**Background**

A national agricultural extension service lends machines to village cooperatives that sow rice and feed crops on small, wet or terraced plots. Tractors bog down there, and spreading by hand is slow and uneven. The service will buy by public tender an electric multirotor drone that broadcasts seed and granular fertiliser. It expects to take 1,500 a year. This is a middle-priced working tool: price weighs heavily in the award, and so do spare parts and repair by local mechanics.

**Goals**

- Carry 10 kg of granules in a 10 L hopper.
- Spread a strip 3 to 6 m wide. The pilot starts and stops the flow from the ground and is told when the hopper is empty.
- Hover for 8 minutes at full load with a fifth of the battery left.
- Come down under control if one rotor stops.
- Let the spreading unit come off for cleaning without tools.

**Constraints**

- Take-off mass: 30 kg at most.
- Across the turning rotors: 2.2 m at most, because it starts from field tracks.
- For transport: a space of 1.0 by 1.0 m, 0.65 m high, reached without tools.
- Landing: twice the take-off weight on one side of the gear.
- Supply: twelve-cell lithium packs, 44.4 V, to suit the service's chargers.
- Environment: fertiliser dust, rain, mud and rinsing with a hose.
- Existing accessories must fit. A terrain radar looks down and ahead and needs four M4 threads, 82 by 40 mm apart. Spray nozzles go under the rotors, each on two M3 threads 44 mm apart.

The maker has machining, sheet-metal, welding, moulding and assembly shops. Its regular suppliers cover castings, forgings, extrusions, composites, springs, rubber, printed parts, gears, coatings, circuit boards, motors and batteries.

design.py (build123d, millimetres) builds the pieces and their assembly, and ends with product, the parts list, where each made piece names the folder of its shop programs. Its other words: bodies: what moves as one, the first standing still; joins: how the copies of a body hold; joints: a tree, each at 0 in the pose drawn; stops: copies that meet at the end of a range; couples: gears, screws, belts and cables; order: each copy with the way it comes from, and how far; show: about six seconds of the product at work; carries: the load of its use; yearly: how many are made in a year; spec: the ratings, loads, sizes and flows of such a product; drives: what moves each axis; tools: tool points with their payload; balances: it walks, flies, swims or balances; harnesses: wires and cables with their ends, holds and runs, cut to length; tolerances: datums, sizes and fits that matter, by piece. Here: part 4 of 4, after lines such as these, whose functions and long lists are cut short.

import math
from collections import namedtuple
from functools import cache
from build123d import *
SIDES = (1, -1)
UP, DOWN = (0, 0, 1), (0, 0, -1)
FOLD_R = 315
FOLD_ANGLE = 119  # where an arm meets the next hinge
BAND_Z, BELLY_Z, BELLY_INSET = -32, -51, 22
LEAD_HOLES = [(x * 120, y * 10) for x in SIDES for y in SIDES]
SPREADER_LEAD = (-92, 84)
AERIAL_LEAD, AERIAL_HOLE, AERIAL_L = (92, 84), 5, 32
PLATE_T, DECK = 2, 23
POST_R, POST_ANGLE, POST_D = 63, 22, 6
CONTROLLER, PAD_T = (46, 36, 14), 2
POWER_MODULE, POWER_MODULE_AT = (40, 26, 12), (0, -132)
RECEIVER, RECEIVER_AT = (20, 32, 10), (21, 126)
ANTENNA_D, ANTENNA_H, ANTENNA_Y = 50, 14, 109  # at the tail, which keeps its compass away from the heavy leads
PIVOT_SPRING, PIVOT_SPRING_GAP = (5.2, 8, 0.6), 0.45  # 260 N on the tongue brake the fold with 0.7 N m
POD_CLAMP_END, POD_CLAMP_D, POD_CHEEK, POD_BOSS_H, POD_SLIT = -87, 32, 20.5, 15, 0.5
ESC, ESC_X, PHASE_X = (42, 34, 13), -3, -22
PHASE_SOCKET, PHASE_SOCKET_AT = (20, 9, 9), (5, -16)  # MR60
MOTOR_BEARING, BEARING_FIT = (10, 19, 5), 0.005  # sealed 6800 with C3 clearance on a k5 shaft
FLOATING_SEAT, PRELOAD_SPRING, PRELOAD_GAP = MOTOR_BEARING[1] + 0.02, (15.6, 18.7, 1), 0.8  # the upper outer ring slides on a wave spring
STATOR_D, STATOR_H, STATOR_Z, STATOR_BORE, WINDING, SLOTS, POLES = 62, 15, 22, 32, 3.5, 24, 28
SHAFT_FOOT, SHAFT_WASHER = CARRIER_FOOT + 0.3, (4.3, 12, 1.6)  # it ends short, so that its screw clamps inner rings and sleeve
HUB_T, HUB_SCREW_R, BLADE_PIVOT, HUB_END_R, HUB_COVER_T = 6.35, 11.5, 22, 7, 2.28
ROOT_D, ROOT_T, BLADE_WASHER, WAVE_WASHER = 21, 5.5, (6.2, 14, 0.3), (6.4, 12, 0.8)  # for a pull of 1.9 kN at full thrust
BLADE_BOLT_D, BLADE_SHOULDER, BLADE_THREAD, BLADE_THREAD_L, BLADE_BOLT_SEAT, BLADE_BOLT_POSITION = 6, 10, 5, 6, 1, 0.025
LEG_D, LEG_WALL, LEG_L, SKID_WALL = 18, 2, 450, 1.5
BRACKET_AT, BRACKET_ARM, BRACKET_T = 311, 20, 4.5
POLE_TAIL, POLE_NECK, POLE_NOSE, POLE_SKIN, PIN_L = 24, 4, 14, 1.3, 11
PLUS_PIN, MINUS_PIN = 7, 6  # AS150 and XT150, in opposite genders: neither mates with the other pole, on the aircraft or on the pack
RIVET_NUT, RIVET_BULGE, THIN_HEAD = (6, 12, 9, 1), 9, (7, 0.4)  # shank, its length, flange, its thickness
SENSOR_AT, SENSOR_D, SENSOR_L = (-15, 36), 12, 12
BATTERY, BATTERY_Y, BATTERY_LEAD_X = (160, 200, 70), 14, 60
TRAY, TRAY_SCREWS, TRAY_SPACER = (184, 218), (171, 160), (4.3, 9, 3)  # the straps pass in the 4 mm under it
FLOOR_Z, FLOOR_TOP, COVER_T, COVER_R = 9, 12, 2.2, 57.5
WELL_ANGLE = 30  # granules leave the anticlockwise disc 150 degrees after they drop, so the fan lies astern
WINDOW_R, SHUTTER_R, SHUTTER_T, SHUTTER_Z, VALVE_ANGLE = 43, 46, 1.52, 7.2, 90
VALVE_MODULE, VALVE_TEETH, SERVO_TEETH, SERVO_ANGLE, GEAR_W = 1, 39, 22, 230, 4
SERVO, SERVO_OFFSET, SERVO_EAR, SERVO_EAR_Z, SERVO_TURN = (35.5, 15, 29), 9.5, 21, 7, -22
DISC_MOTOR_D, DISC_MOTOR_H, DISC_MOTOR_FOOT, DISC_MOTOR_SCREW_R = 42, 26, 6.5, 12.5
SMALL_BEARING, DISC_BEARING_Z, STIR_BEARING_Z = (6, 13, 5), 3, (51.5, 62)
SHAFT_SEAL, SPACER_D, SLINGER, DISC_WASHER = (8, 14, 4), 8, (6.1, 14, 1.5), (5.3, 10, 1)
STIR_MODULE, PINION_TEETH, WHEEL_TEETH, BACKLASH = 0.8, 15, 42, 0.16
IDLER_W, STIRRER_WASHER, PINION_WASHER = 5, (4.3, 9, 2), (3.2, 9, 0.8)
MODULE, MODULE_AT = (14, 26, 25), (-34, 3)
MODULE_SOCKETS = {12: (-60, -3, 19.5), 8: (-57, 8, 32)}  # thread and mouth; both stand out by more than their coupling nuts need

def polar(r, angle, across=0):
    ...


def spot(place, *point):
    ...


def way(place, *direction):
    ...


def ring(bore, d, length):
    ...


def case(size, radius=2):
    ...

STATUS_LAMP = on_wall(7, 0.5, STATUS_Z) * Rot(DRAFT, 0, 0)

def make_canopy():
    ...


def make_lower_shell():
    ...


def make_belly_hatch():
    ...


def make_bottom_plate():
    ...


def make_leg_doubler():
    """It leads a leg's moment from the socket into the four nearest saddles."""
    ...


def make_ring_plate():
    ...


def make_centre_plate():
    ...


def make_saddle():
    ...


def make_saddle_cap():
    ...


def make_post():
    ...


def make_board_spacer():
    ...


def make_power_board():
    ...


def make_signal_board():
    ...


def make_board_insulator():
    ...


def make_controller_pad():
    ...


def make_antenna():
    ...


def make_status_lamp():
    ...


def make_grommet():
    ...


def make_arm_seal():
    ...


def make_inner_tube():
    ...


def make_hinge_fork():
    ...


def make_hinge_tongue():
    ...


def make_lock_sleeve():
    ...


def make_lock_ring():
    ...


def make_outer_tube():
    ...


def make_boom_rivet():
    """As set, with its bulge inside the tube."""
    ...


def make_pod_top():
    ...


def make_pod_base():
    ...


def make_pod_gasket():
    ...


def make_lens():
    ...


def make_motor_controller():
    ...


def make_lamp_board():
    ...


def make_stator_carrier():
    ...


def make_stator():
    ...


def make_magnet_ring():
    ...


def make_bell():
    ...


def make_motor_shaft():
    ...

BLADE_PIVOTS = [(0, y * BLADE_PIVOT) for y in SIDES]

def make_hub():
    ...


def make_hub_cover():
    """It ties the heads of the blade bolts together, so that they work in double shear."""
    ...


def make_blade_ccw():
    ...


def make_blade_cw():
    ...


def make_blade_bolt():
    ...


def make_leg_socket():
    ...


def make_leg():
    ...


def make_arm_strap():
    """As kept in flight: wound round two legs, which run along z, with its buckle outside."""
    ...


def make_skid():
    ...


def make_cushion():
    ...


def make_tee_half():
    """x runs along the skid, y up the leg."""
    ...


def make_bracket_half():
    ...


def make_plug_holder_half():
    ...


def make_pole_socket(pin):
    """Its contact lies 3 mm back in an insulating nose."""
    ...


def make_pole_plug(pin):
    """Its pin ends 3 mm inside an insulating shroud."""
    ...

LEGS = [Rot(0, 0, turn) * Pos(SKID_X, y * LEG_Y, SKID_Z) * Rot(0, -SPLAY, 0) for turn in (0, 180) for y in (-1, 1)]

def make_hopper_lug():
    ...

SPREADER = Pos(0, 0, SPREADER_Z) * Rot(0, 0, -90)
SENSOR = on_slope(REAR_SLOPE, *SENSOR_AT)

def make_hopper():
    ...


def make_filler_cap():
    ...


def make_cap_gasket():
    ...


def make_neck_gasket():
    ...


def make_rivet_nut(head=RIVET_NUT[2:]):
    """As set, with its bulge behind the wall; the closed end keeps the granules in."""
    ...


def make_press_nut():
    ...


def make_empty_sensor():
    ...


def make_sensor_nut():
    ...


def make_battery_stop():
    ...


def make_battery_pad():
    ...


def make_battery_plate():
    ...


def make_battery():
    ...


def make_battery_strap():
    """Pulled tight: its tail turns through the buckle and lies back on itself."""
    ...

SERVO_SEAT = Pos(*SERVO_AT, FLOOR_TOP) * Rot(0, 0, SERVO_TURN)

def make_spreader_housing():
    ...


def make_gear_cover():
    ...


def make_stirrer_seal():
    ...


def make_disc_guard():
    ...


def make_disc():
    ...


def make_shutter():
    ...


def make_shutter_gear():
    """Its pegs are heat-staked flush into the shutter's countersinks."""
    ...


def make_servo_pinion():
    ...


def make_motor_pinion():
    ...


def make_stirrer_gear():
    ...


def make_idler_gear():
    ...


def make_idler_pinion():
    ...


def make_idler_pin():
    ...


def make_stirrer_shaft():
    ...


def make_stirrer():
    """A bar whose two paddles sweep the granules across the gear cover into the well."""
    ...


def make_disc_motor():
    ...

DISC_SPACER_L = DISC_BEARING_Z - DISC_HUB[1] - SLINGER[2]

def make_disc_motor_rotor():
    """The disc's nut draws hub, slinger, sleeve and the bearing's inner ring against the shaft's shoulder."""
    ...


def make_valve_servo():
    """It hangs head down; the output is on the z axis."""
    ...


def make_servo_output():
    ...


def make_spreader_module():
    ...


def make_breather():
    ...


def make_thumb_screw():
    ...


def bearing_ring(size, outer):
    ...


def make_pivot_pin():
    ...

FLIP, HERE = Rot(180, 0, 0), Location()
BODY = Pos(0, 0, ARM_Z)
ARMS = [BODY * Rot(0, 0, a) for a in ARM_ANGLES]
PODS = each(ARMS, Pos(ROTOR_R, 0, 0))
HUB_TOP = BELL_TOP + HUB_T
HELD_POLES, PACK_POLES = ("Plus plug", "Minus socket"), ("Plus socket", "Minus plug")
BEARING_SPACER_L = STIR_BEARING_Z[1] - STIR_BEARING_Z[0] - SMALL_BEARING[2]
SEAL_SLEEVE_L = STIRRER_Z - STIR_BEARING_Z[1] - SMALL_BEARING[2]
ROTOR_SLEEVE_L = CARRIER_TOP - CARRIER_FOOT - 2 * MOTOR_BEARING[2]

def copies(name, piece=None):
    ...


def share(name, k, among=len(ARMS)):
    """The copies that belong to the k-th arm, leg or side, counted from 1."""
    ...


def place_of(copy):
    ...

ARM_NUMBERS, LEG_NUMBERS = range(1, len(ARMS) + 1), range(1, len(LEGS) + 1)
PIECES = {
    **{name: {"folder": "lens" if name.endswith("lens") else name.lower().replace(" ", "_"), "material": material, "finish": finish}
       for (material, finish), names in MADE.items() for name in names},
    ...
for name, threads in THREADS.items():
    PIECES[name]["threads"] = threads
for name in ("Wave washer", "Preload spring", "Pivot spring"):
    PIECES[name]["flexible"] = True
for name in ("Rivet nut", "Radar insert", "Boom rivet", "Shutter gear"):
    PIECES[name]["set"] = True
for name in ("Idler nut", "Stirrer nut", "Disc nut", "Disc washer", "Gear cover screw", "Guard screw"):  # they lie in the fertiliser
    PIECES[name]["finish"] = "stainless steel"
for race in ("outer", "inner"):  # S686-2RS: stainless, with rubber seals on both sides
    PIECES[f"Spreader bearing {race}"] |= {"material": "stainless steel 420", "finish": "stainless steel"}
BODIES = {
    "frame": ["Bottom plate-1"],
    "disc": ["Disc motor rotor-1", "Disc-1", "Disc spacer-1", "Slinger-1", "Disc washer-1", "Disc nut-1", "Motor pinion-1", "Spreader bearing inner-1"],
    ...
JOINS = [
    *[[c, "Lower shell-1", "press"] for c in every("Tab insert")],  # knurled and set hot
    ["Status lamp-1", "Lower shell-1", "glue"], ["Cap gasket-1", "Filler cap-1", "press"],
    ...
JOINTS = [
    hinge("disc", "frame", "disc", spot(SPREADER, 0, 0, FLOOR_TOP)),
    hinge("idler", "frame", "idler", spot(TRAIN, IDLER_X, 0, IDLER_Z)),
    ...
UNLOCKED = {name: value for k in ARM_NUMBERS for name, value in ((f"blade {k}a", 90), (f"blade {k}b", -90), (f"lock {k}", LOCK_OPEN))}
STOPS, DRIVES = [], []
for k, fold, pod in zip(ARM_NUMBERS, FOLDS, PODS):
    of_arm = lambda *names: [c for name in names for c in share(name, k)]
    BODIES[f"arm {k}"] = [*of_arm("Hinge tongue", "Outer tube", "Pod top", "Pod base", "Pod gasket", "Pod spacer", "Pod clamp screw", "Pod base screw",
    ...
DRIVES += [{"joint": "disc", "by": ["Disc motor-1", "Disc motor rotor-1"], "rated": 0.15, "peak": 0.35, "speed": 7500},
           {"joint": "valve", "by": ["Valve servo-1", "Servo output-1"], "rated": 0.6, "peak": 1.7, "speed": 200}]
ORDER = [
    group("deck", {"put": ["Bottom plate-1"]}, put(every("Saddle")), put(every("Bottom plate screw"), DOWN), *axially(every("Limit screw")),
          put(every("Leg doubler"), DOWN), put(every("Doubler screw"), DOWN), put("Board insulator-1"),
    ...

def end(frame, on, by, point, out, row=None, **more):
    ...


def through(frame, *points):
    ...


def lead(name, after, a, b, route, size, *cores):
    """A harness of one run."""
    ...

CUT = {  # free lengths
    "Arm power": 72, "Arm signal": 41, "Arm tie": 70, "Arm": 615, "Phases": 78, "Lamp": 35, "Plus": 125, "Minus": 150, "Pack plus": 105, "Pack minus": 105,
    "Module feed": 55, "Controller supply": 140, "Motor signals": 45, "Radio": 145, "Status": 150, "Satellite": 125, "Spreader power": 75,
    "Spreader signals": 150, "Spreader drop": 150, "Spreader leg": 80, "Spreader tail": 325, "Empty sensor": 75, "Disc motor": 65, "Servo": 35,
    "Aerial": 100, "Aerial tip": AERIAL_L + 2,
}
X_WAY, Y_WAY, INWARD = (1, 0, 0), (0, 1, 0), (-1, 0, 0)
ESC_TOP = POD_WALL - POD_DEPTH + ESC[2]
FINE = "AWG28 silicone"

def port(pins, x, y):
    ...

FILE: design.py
def arm_harnesses(k):
    arm, pod, esc = ARMS[k - 1], PODS[k - 1], f"Motor controller-{k}"
    socket = pod * Pos(*PHASE_SOCKET_AT, ESC_TOP + PHASE_SOCKET[2] / 2)
    slack = through(arm, (150, -11, 0), (180, 0, -11), (210, 11, 0), (240, 0, 11), (270, -10, 0), (FOLD_R, -4, 0), (380, 7, 0), (440, -7, 0),
                    (500, 7, 0), (560, -7, 0), (630, 0, -5))
    return [
        {"name": f"Arm {k}", "after": share("Clamp screw", k)[0],
         "ends": {"power": {"board": "Power board-1", "ref": f"J{k}", "keyed": "each lies at its own arm"},
                  "signal": {"board": "Signal board-1", "ref": f"J{k}", "keyed": "each lies at its own arm"},
                  "esc": end(pod, esc, "lead", (ESC_X - ESC[0] / 2, 0, ESC_TOP - 2.5), INWARD, Y_WAY)},
         "holds": {"fork": {"at": spot(arm, 110, 0, 3), "along": way(arm, *X_WAY)},
                   "post": {"tie": f"Post-{k}", "at": spot(arm * Pos(*polar(POST_R, POST_ANGLE)), -POST_D / 2 - 1.3, 0, 5), "along": UP}},
         "runs": [["power", CUT["Arm power"], *through(arm, (68, 0, 13), (85, 0, 7)), "fork"],
                  ["signal", CUT["Arm signal"], *through(arm, (39, 6, -6), (48, 18, -5)), "post", CUT["Arm tie"], *through(arm, (56, 17, 15), (68, 12, 13), (85, 8, 5)), "fork"],
                  {"via": ["fork", CUT["Arm"], *slack, "esc"], "cover": "braid"}],
         "wires": [["VBAT", "power.2", "esc.1", "AWG12 silicone red", 13], ["GND", "power.1", "esc.2", "AWG12 silicone black", 13],
                   [f"PWM{k}", "signal.1", "esc.3", "AWG26 silicone white", 0.01], [f"RET{k}", "signal.3", "esc.4", "AWG26 silicone black", 0.01]]},
        lead(f"Phases {k}", f"@pod base {k}", end(socket, esc, "MR60 3", (0, PHASE_SOCKET[1] / 2, 0), Y_WAY, X_WAY, fitted_in_place=True),
             end(pod, f"Stator-{k}", "lead", (PHASE_X, 0, STATOR_Z - WINDING), DOWN, Y_WAY),
             through(pod, (8, 13, 2), (5, 23, 2), (-4, 26, 2), (-12, 18, 2), (-19, 8, 3), (PHASE_X, 0, 12)),
             "AWG14 silicone", ("U", "blue", 22), ("V", "yellow", 22), ("W", "orange", 22)),
        lead(f"Lamp {k}", esc, {"board": f"Lamp board-{k}", "ref": "J1", "out": UP}, end(socket, esc, "lead", (PHASE_SOCKET[0] / 2, 0, 0), X_WAY, Y_WAY),
             through(pod, (25, -11, 5)), FINE, ("+5V", "red", 0.05), ("GND", "black", 0.05)),
    ]


def main_leads(side):
    """Soldered to the board on the bench, and drawn through the grommets as the deck goes in; contacts and housings go on last."""
    x, leads = SIDES[side - 1], []
    pads = {"name": f"Main leads {side}", "after": f"@landing gear {side}",
            "ends": {"pads": {"board": "Power board-1", "ref": f"J{9 + side}", "out": (x, 0, 0), "after": "Power board-1"}}, "runs": [], "wires": []}
    for pin, (sign, net, colour, y) in enumerate((("Plus", "VBAT", "red", 10), ("Minus", "GND", "black", -10)), 1):
        held, loose, wire = f"{HELD_POLES[pin - 1]}-{side}", f"{PACK_POLES[pin - 1]}-{side}", f"AWG8 silicone {colour}"
        pads["ends"][sign] = end(place_of(held), held, "solder", (0, 0, -POLE_TAIL), DOWN, fitted_in_place=True)
        pads["runs"].append(["pads", CUT[sign], *through(BODY, (x * 100, y, -32), (x * LEAD_HOLES[0][0], y, BELLY_Z),
                                                         (x * LEAD_HOLES[0][0], y + 2, BELLY_Z - 16)), sign])
        pads["wires"].append([net, f"pads.{pin}", f"{sign}.1", wire, 40])
        z = place_of(loose).position.Z - 6
        leads.append(lead(f"Pack {sign.lower()} {side}", loose, end(HERE, "Battery-1", "lead", (x * BATTERY_LEAD_X, BATTERY_Y + BATTERY[1] / 2, z), Y_WAY),
                          end(place_of(loose), loose, "solder", (0, 0, -POLE_TAIL), DOWN), [(x * 87, 146, z + 3)], "AWG8 silicone", (net, colour, 40)))
    return [pads, *leads]


def leg_tie(along):
    return {"tie": "Leg-3", "at": spot(LEGS[2], 0, -LEG_D / 2 - 2.5, along), "along": way(LEGS[2], *DOWN)}


MODULE_TOP = FLOOR_TOP + MODULE[2]
SUPPLY = (("+5V", "red", 0.2), ("GND", "black", 0.2))
HARNESSES = [
    *[h for k in ARM_NUMBERS for h in arm_harnesses(k)], *main_leads(1), *main_leads(2),
    lead("Module feed", "Flight controller-1", {"board": "Power board-1", "ref": "J9"},
         end(BODY, "Power module-1", "lead", (-10, -126, POWER_MODULE[2] - DECK), UP, X_WAY),
         through(BODY, (-5, -110, 4)), "AWG20 silicone", ("GND", "black", 0.3), ("AUX3", "red", 0.3)),

    lead("Controller supply", "Flight controller-1", port(4, 0, -13), end(BODY, "Power module-1", "lead", (10, -126, POWER_MODULE[2] - DECK), UP, X_WAY),
         through(BODY, (1, -30, 12), (1, -82, 12), (9, -112, 8)), "AWG26 silicone", ("+5V", "red", 0.9), ("GND", "black", 0.9),
         ("VSENSE", "yellow", 0.01), ("TEMP", "white", 0.01)),
    lead("Motor signals", "Flight controller-1", {"board": "Signal board-1", "ref": "J7"}, port(8, 0, 13), through(BODY, (0, 26, 6)), FINE,
         ("+5V", "red", 0.01), *[(f"M{k}", "white", 0.01) for k in ARM_NUMBERS], ("GND", "black", 0.05)),
    lead("Radio", "Flight controller-1", port(5, 13, 4), end(BODY, "Receiver-1", "JST GH 5", (RECEIVER_AT[0], RECEIVER_AT[1] - 8, RECEIVER[2] - DECK),
                                                             UP, X_WAY),
         through(BODY, (8, 24, 15), (-1, 58, 12), (0, 88, 10), (14, 108, 6)), FINE, *SUPPLY, ("SBUS", "white", 0.01), ("TX>RX", "yellow", 0.01),
         ("RX>TX", "green", 0.01)),
    {"name": "Aerial", "after": "Receiver-1",
     "ends": {"a": end(BODY, "Receiver-1", "U.FL", (RECEIVER_AT[0] + 6, RECEIVER_AT[1] - RECEIVER[1] / 2, 2.5 - DECK), (0, -1, 0), exit=X_WAY),
              "tip": {"by": "open", "at": spot(BODY, *AERIAL_LEAD, BELLY_Z - AERIAL_L), "out": UP}},
     "holds": {"belly": {"by": "glue", "on": "Lower shell-1", "at": spot(BODY, *AERIAL_LEAD, BELLY_Z + 1), "along": DOWN}},
     "runs": [["a", CUT["Aerial"], *through(BODY, (58, 104, 2.2 - DECK), (84, 88, 4 - DECK), (*AERIAL_LEAD, -DECK - 6)), "belly", CUT["Aerial tip"], "tip"]],
     "cables": [{"kind": "coax", "d": 1.13, "from": "a", "to": "tip"}]},
    lead("Status", "Flight controller-1", port(3, -15, 13), end(BODY * STATUS_LAMP, "Status lamp-1", "lead", (0, 0, -12), DOWN, X_WAY),
         through(BODY, (-12, 30, 8), (-2, 60, 0), (0, 90, -6)), FINE, *SUPPLY, ("LED", "white", 0.01)),
    lead("Satellite", "Antenna-1", port(6, 15, -13) | {"after": "Flight controller-1"},
         end(BODY, "Antenna-1", "JST GH 6", (0, ANTENNA_Y - ANTENNA_D / 2, 33), (0, -1, 0), X_WAY),
         through(BODY, (21, -5, 11), (26, 16, 14), (24, 28, 24), (18, 42, 32), (3, 66, 33)), FINE,
         *SUPPLY, ("TX>RX", "yellow", 0.01), ("RX>TX", "green", 0.01), ("SCL", "white", 0.01), ("SDA", "blue", 0.01)),
    {"name": "Spreader", "after": "Thumb screw-2",
     "ends": {"power": {"board": "Power board-1", "ref": "J8", "fitted_in_place": True}, "port": port(7, -14, 0) | {"fitted_in_place": True},
              "unit": end(SPREADER, "Spreader module-1", "M12 5", MODULE_SOCKETS[12], INWARD)},
     "holds": {"fork": {"at": spot(BODY, *SPREADER_LEAD, -DECK - 4), "along": DOWN}, "upper": leg_tie(350), "lower": leg_tie(275)},
     "runs": [["power", CUT["Spreader power"], *through(BODY, (-87, 64, 6)), "fork"],
              ["port", CUT["Spreader signals"], *through(BODY, (-32, 17, 12), (-58, 31, 12), (-76, 44, 14), (-94, 70, 8)), "fork"],
              {"via": ["fork", CUT["Spreader drop"], (*SPREADER_LEAD, 425), (-95, 84, 385), (-118, 82, 364), (-143, 79, 364), "upper",
                       CUT["Spreader leg"], spot(LEGS[2], 0, -16, BRACKET_AT), "lower",
                       CUT["Spreader tail"], (-185, 82, 235), (-120, 105, 170), (-50, 135, 105), (-11, 125, 86), "unit"], "cover": "braid"}],
     "wires": [["AUX2", "power.2", "unit.1", "AWG22 silicone red", 1.2], ["GND", "power.1", "unit.3", "AWG22 silicone black", 1.2],
               *[[net, f"port.{pin}", f"unit.{pole}", f"AWG26 silicone {colour}", 0.01]
                 for pin, (net, pole, colour) in enumerate((("VALVE", 2, "white"), ("DISC", 4, "yellow"), ("EMPTY", 5, "green")), 1)]]},
    {"name": "Empty sensor", "after": "Thumb screw-2",
     "ends": {"a": end(SENSOR, "Empty sensor-1", "lead", (0, 0, SENSOR_L), UP, X_WAY), "b": end(SPREADER, "Spreader module-1", "M8 3", MODULE_SOCKETS[8], INWARD)},
     "runs": [["a", CUT["Empty sensor"], (-3, 107, 116), "b"]],
     "wires": [["+5V", "a.1", "b.1", "AWG26 silicone brown", 0.02], ["GND", "a.2", "b.3", "AWG26 silicone blue", 0.02],
               ["LEVEL", "a.3", "b.4", "AWG26 silicone black", 0.01]]},
    lead("Disc motor", "Servo screw-1", end(SPREADER, "Disc motor-1", "lead", (*polar(DISC_MOTOR_D / 2, 125), FLOOR_TOP + 4), (*polar(1, 125), 0), (*polar(1, 35), 0)),
         end(SPREADER, "Spreader module-1", "JST PH 3", (MODULE_AT[0] - 1, 9, MODULE_TOP), UP, X_WAY), through(SPREADER, (-22, 27, 21), (-33, 21, 34), (-35, 15, 47)),
         "AWG26 silicone", ("U", "blue", 0.7), ("V", "yellow", 0.7), ("W", "orange", 0.7)),
    lead("Servo", "Servo screw-1", end(SPREADER * SERVO_SEAT, "Valve servo-1", "lead", (SERVO_OFFSET - SERVO[0] / 2, 0, SERVO[2] - 3), INWARD, Y_WAY),
         end(SPREADER, "Spreader module-1", "JST ZH 3", (MODULE_AT[0] - 1, -2, MODULE_TOP), UP, X_WAY), through(SPREADER, (-36, -16, 42), (-36, -8, 47)),
         FINE, ("+7V4", "red", 0.8), ("GND", "brown", 0.8), ("PULSE", "orange", 0.01)),
]


def running(turns, disc_turns, seconds, **more):
    return {"move": {**{f"rotor {k}": 360 * turns * (1 if k % 2 else -1) for k in ARM_NUMBERS}, "disc": 360 * disc_turns, **more}, "seconds": seconds,
            "steady": True}


SHOW = [{"light": True, "seconds": 0.3}, running(2, 0, 0.7), running(5, 2, 1, valve=VALVE_ANGLE), running(9, 6, 1.5), running(11, 8, 1, valve=0),
        {"move": UNLOCKED, "seconds": 1}, {"move": {f"fold {k}": FOLD_ANGLE - 1 for k in ARM_NUMBERS}, "seconds": 1.5}]

if __name__ == "__main__":
    assembly = Compound(children=[
        *copies("Lower shell", make_lower_shell()),  # Lower shell
        *copies("Canopy", make_canopy()),  # Canopy
        *copies("Tab insert"),  # Tab insert
        *copies("Canopy screw"),  # Canopy screw
        *copies("Belly hatch", make_belly_hatch()),  # Belly hatch
        *copies("Hatch screw"),  # Hatch screw
        *copies("Grommet", make_grommet()),  # Grommet
        *copies("Shell screw"),  # Shell screw
        *copies("Shell nut"),  # Shell nut
        *copies("Bottom plate", make_bottom_plate()),  # Bottom plate
        *copies("Ring plate", make_ring_plate()),  # Ring plate
        *copies("Centre plate", make_centre_plate()),  # Centre plate
        *copies("Saddle", make_saddle()),  # Saddle
        *copies("Saddle cap", make_saddle_cap()),  # Saddle cap
        *copies("Bottom plate screw"),  # Bottom plate screw
        *copies("Leg doubler", make_leg_doubler()),  # Leg doubler
        *copies("Doubler screw"),  # Doubler screw
        *copies("Ring plate screw"),  # Ring plate screw
        *copies("Clamp screw"),  # Clamp screw
        *copies("Retaining screw"),  # Retaining screw
        *copies("Limit screw"),  # Limit screw
        *copies("Post", make_post()),  # Post
        *copies("Centre plate screw"),  # Centre plate screw
        *copies("Board spacer", make_board_spacer()),  # Board spacer
        *copies("Power board", make_power_board()),  # Power board
        *copies("Power board screw"),  # Power board screw
        *copies("Signal board", make_signal_board()),  # Signal board
        *copies("Signal board screw"),  # Signal board screw
        *copies("Signal board nut"),  # Signal board nut
        *copies("Board insulator", make_board_insulator()),  # Board insulator
        *copies("Controller pad", make_controller_pad()),  # Controller pad
        *copies("Flight controller", case(CONTROLLER)),  # Flight controller
        *copies("Power module", case(POWER_MODULE)),  # Power module
        *copies("Receiver", case(RECEIVER)),  # Receiver
        *copies("Antenna", make_antenna()),  # Antenna
        *copies("Status lamp", make_status_lamp()),  # Status lamp
        *copies("Arm seal", make_arm_seal()),  # Arm seal
        *copies("Inner tube", make_inner_tube()),  # Inner tube
        *copies("Hinge fork", make_hinge_fork()),  # Hinge fork
        *copies("Hinge rivet"),  # Hinge rivet
        *copies("Hinge tongue", make_hinge_tongue()),  # Hinge tongue
        *copies("Pivot pin", make_pivot_pin()),  # Pivot pin
        *copies("Pivot spring", ring(*PIVOT_SPRING)),  # Pivot spring
        *copies("Lock sleeve", make_lock_sleeve()),  # Lock sleeve
        *copies("Lock ring", make_lock_ring()),  # Lock ring
        *copies("Outer tube", make_outer_tube()),  # Outer tube
        *copies("Boom rivet", make_boom_rivet()),  # Boom rivet
        *copies("Pod top", make_pod_top()),  # Pod top
        *copies("Pod base", make_pod_base()),  # Pod base
        *copies("Pod gasket", make_pod_gasket()),  # Pod gasket
        *copies("Pod spacer", ring(3.2, 6, 2 * POD_SLIT)),  # Pod spacer
        *copies("Pod clamp screw"),  # Pod clamp screw
        *copies("Pod base screw"),  # Pod base screw
        *copies("Motor controller", make_motor_controller()),  # Motor controller
        *copies("Green lens", make_lens()),  # Green lens
        *copies("Clear lens", make_lens()),  # Clear lens
        *copies("Lamp board", make_lamp_board()),  # Lamp board
        *copies("Stator carrier", make_stator_carrier()),  # Stator carrier
        *copies("Carrier screw"),  # Carrier screw
        *copies("Stator", make_stator()),  # Stator
        *copies("Magnet ring", make_magnet_ring()),  # Magnet ring
        *copies("Bell", make_bell()),  # Bell
        *copies("Motor shaft", make_motor_shaft()),  # Motor shaft
        *copies("Motor bearing outer", bearing_ring(MOTOR_BEARING, True)),  # Motor bearing outer
        *copies("Motor bearing inner", bearing_ring(MOTOR_BEARING, False)),  # Motor bearing inner
        *copies("Rotor sleeve", ring(10.1, 12.5, ROTOR_SLEEVE_L)),  # Rotor sleeve
        *copies("Preload spring", ring(*PRELOAD_SPRING)),  # Preload spring
        *copies("Shaft washer", ring(*SHAFT_WASHER)),  # Shaft washer
        *copies("Shaft screw"),  # Shaft screw
        *copies("Hub", make_hub()),  # Hub
        *copies("Hub screw"),  # Hub screw
        *copies("Blade CCW", make_blade_ccw()),  # Blade CCW
        *copies("Blade CW", make_blade_cw()),  # Blade CW
        *copies("Blade washer", ring(*BLADE_WASHER)),  # Blade washer
        *copies("Wave washer", ring(*WAVE_WASHER)),  # Wave washer
        *copies("Hub cover", make_hub_cover()),  # Hub cover
        *copies("Blade bolt", make_blade_bolt()),  # Blade bolt
        *copies("Leg socket", make_leg_socket()),  # Leg socket
        *copies("Leg socket screw"),  # Leg socket screw
        *copies("Pinch screw"),  # Pinch screw
        *copies("Leg", make_leg()),  # Leg
        *copies("Skid", make_skid()),  # Skid
        *copies("Cushion", make_cushion()),  # Cushion
        *copies("Tee half", make_tee_half()),  # Tee half
        *copies("Skid screw"),  # Skid screw
        *copies("Skid nut"),  # Skid nut
        *copies("Bracket half", make_bracket_half()),  # Bracket half
        *copies("Plug holder half", make_plug_holder_half()),  # Plug holder half
        *copies("Ear screw"),  # Ear screw
        *copies("Ear nut"),  # Ear nut
        *copies("Plus socket", make_pole_socket(PLUS_PIN)),  # Plus socket
        *copies("Minus socket", make_pole_socket(MINUS_PIN)),  # Minus socket
        *copies("Plus plug", make_pole_plug(PLUS_PIN)),  # Plus plug
        *copies("Minus plug", make_pole_plug(MINUS_PIN)),  # Minus plug
        *copies("Hopper", make_hopper()),  # Hopper
        *copies("Hopper lug", make_hopper_lug()),  # Hopper lug
        *copies("Lug screw"),  # Lug screw
        *copies("Hopper bolt"),  # Hopper bolt
        *copies("Hopper nut"),  # Hopper nut
        *copies("Rivet nut", make_rivet_nut()),  # Rivet nut
        *copies("Press nut", make_press_nut()),  # Press nut
        *copies("Radar insert", make_rivet_nut(THIN_HEAD)),  # Radar insert
        *copies("Empty sensor", make_empty_sensor()),  # Empty sensor
        *copies("Sensor nut", make_sensor_nut()),  # Sensor nut
        *copies("Filler cap", make_filler_cap()),  # Filler cap
        *copies("Cap gasket", make_cap_gasket()),  # Cap gasket
        *copies("Battery plate", make_battery_plate()),  # Battery plate
        *copies("Battery plate screw"),  # Battery plate screw
        *copies("Tray spacer", ring(*TRAY_SPACER)),  # Tray spacer
        *copies("Battery stop", make_battery_stop()),  # Battery stop
        *copies("Stop screw"),  # Stop screw
        *copies("Battery pad", make_battery_pad()),  # Battery pad
        *copies("Battery", make_battery()),  # Battery
        *copies("Battery strap", make_battery_strap()),  # Battery strap
        *copies("Arm strap", make_arm_strap()),  # Arm strap
        *copies("Spreader housing", make_spreader_housing()),  # Spreader housing
        *copies("Gear cover", make_gear_cover()),  # Gear cover
        *copies("Disc guard", make_disc_guard()),  # Disc guard
        *copies("Disc", make_disc()),  # Disc
        *copies("Disc motor rotor", make_disc_motor_rotor()),  # Disc motor rotor
        *copies("Stirrer shaft", make_stirrer_shaft()),  # Stirrer shaft
        *copies("Thumb screw", make_thumb_screw()),  # Thumb screw
        *copies("Breather", make_breather()),  # Breather
        *copies("Gear cover screw"),  # Gear cover screw
        *copies("Guard screw"),  # Guard screw
        *copies("Disc motor", make_disc_motor()),  # Disc motor
        *copies("Disc motor screw"),  # Disc motor screw
        *copies("Disc nut"),  # Disc nut
        *copies("Disc spacer", ring(6.05, SPACER_D, DISC_SPACER_L)),  # Disc spacer
        *copies("Slinger", ring(*SLINGER)),  # Slinger
        *copies("Disc washer", ring(*DISC_WASHER)),  # Disc washer
        *copies("Spreader bearing outer", bearing_ring(SMALL_BEARING, True)),  # Spreader bearing outer
        *copies("Spreader bearing inner", bearing_ring(SMALL_BEARING, False)),  # Spreader bearing inner
        *copies("Valve servo", make_valve_servo()),  # Valve servo
        *copies("Servo output", make_servo_output()),  # Servo output
        *copies("Servo screw"),  # Servo screw
        *copies("Servo pinion", make_servo_pinion()),  # Servo pinion
        *copies("Pinion washer", ring(*PINION_WASHER)),  # Pinion washer
        *copies("Pinion screw"),  # Pinion screw
        *copies("Shutter gear", make_shutter_gear()),  # Shutter gear
        *copies("Shutter", make_shutter()),  # Shutter
        *copies("Motor pinion", make_motor_pinion()),  # Motor pinion
        *copies("Idler gear", make_idler_gear()),  # Idler gear
        *copies("Idler pinion", make_idler_pinion()),  # Idler pinion
        *copies("Idler pin", make_idler_pin()),  # Idler pin
        *copies("Idler nut"),  # Idler nut
        *copies("Bearing spacer", ring(6.05, SPACER_D, BEARING_SPACER_L)),  # Bearing spacer
        *copies("Neck gasket", make_neck_gasket()),  # Neck gasket
        *copies("Stirrer gear", make_stirrer_gear()),  # Stirrer gear
        *copies("Stirrer shim", ring(6.05, SPACER_D, SEAL_SLEEVE_L)),  # Stirrer shim
        *copies("Stirrer seal", make_stirrer_seal()),  # Stirrer seal
        *copies("Stirrer", make_stirrer()),  # Stirrer
        *copies("Stirrer washer", ring(*STIRRER_WASHER)),  # Stirrer washer
        *copies("Stirrer nut"),  # Stirrer nut
        *copies("Spreader module", make_spreader_module()),  # Spreader module
    ])

product = {
    "name": "Agricultural spreading hexacopter, 10 L",
    "yearly": 1500,
    "pieces": PIECES,
    "bodies": BODIES,
    "joins": JOINS,
    "joints": JOINTS,
    "stops": STOPS,
    "couples": [
        {"follows": "idler", "drive": "disc", "ratio": -PINION_TEETH / WHEEL_TEETH, "between": ["Idler gear-1", "Motor pinion-1"]},
        {"follows": "stirrer", "drive": "idler", "ratio": -PINION_TEETH / WHEEL_TEETH, "between": ["Stirrer gear-1", "Idler pinion-1"]},
        {"follows": "servo", "drive": "valve", "ratio": -VALVE_TEETH / SERVO_TEETH, "between": ["Servo pinion-1", "Shutter gear-1"]},
    ],
    "drives": DRIVES,
    "tools": [{"on": "Hopper-1", "at": [0, 0, 250], "payload_kg": 10}],
    "balances": True,
    "carries": [{"on": ["Hopper-1"], "newtons": 98}],
    # Both blade bolts pass hub and cover with 0.02 of play
    "tolerances": {name: {"general": "ISO 2768-mK", "features": [{"at": [*p, z], "d": BLADE_BOLT_D, "position": BLADE_BOLT_POSITION} for p in BLADE_PIVOTS]}
                   for name, z in (("Hub", HUB_T - BLADE_BOLT_SEAT / 2), ("Hub cover", HUB_COVER_T / 2))},
    "harnesses": HARNESSES,
    "order": ORDER,
    "show": SHOW,
    "spec": {"grams": 16010, "size": [None, None, 563], "volts": 44.4, "watts": 3500,
             "loads": [{"on": "Hub-1", "newtons": 101, "way": UP, "at": spot(PODS[0], 0, 0, HUB_TOP)}],
             "flows": [{"of": "granules", "bar": 0, "in": spot(SPREADER, *polar(33, WELL_ANGLE), 80), "out": spot(SPREADER, *polar(33, WELL_ANGLE), 2),
                        "open": {"valve": VALVE_ANGLE}, "shut": {"valve": 0}, "bore": 18}]},
}
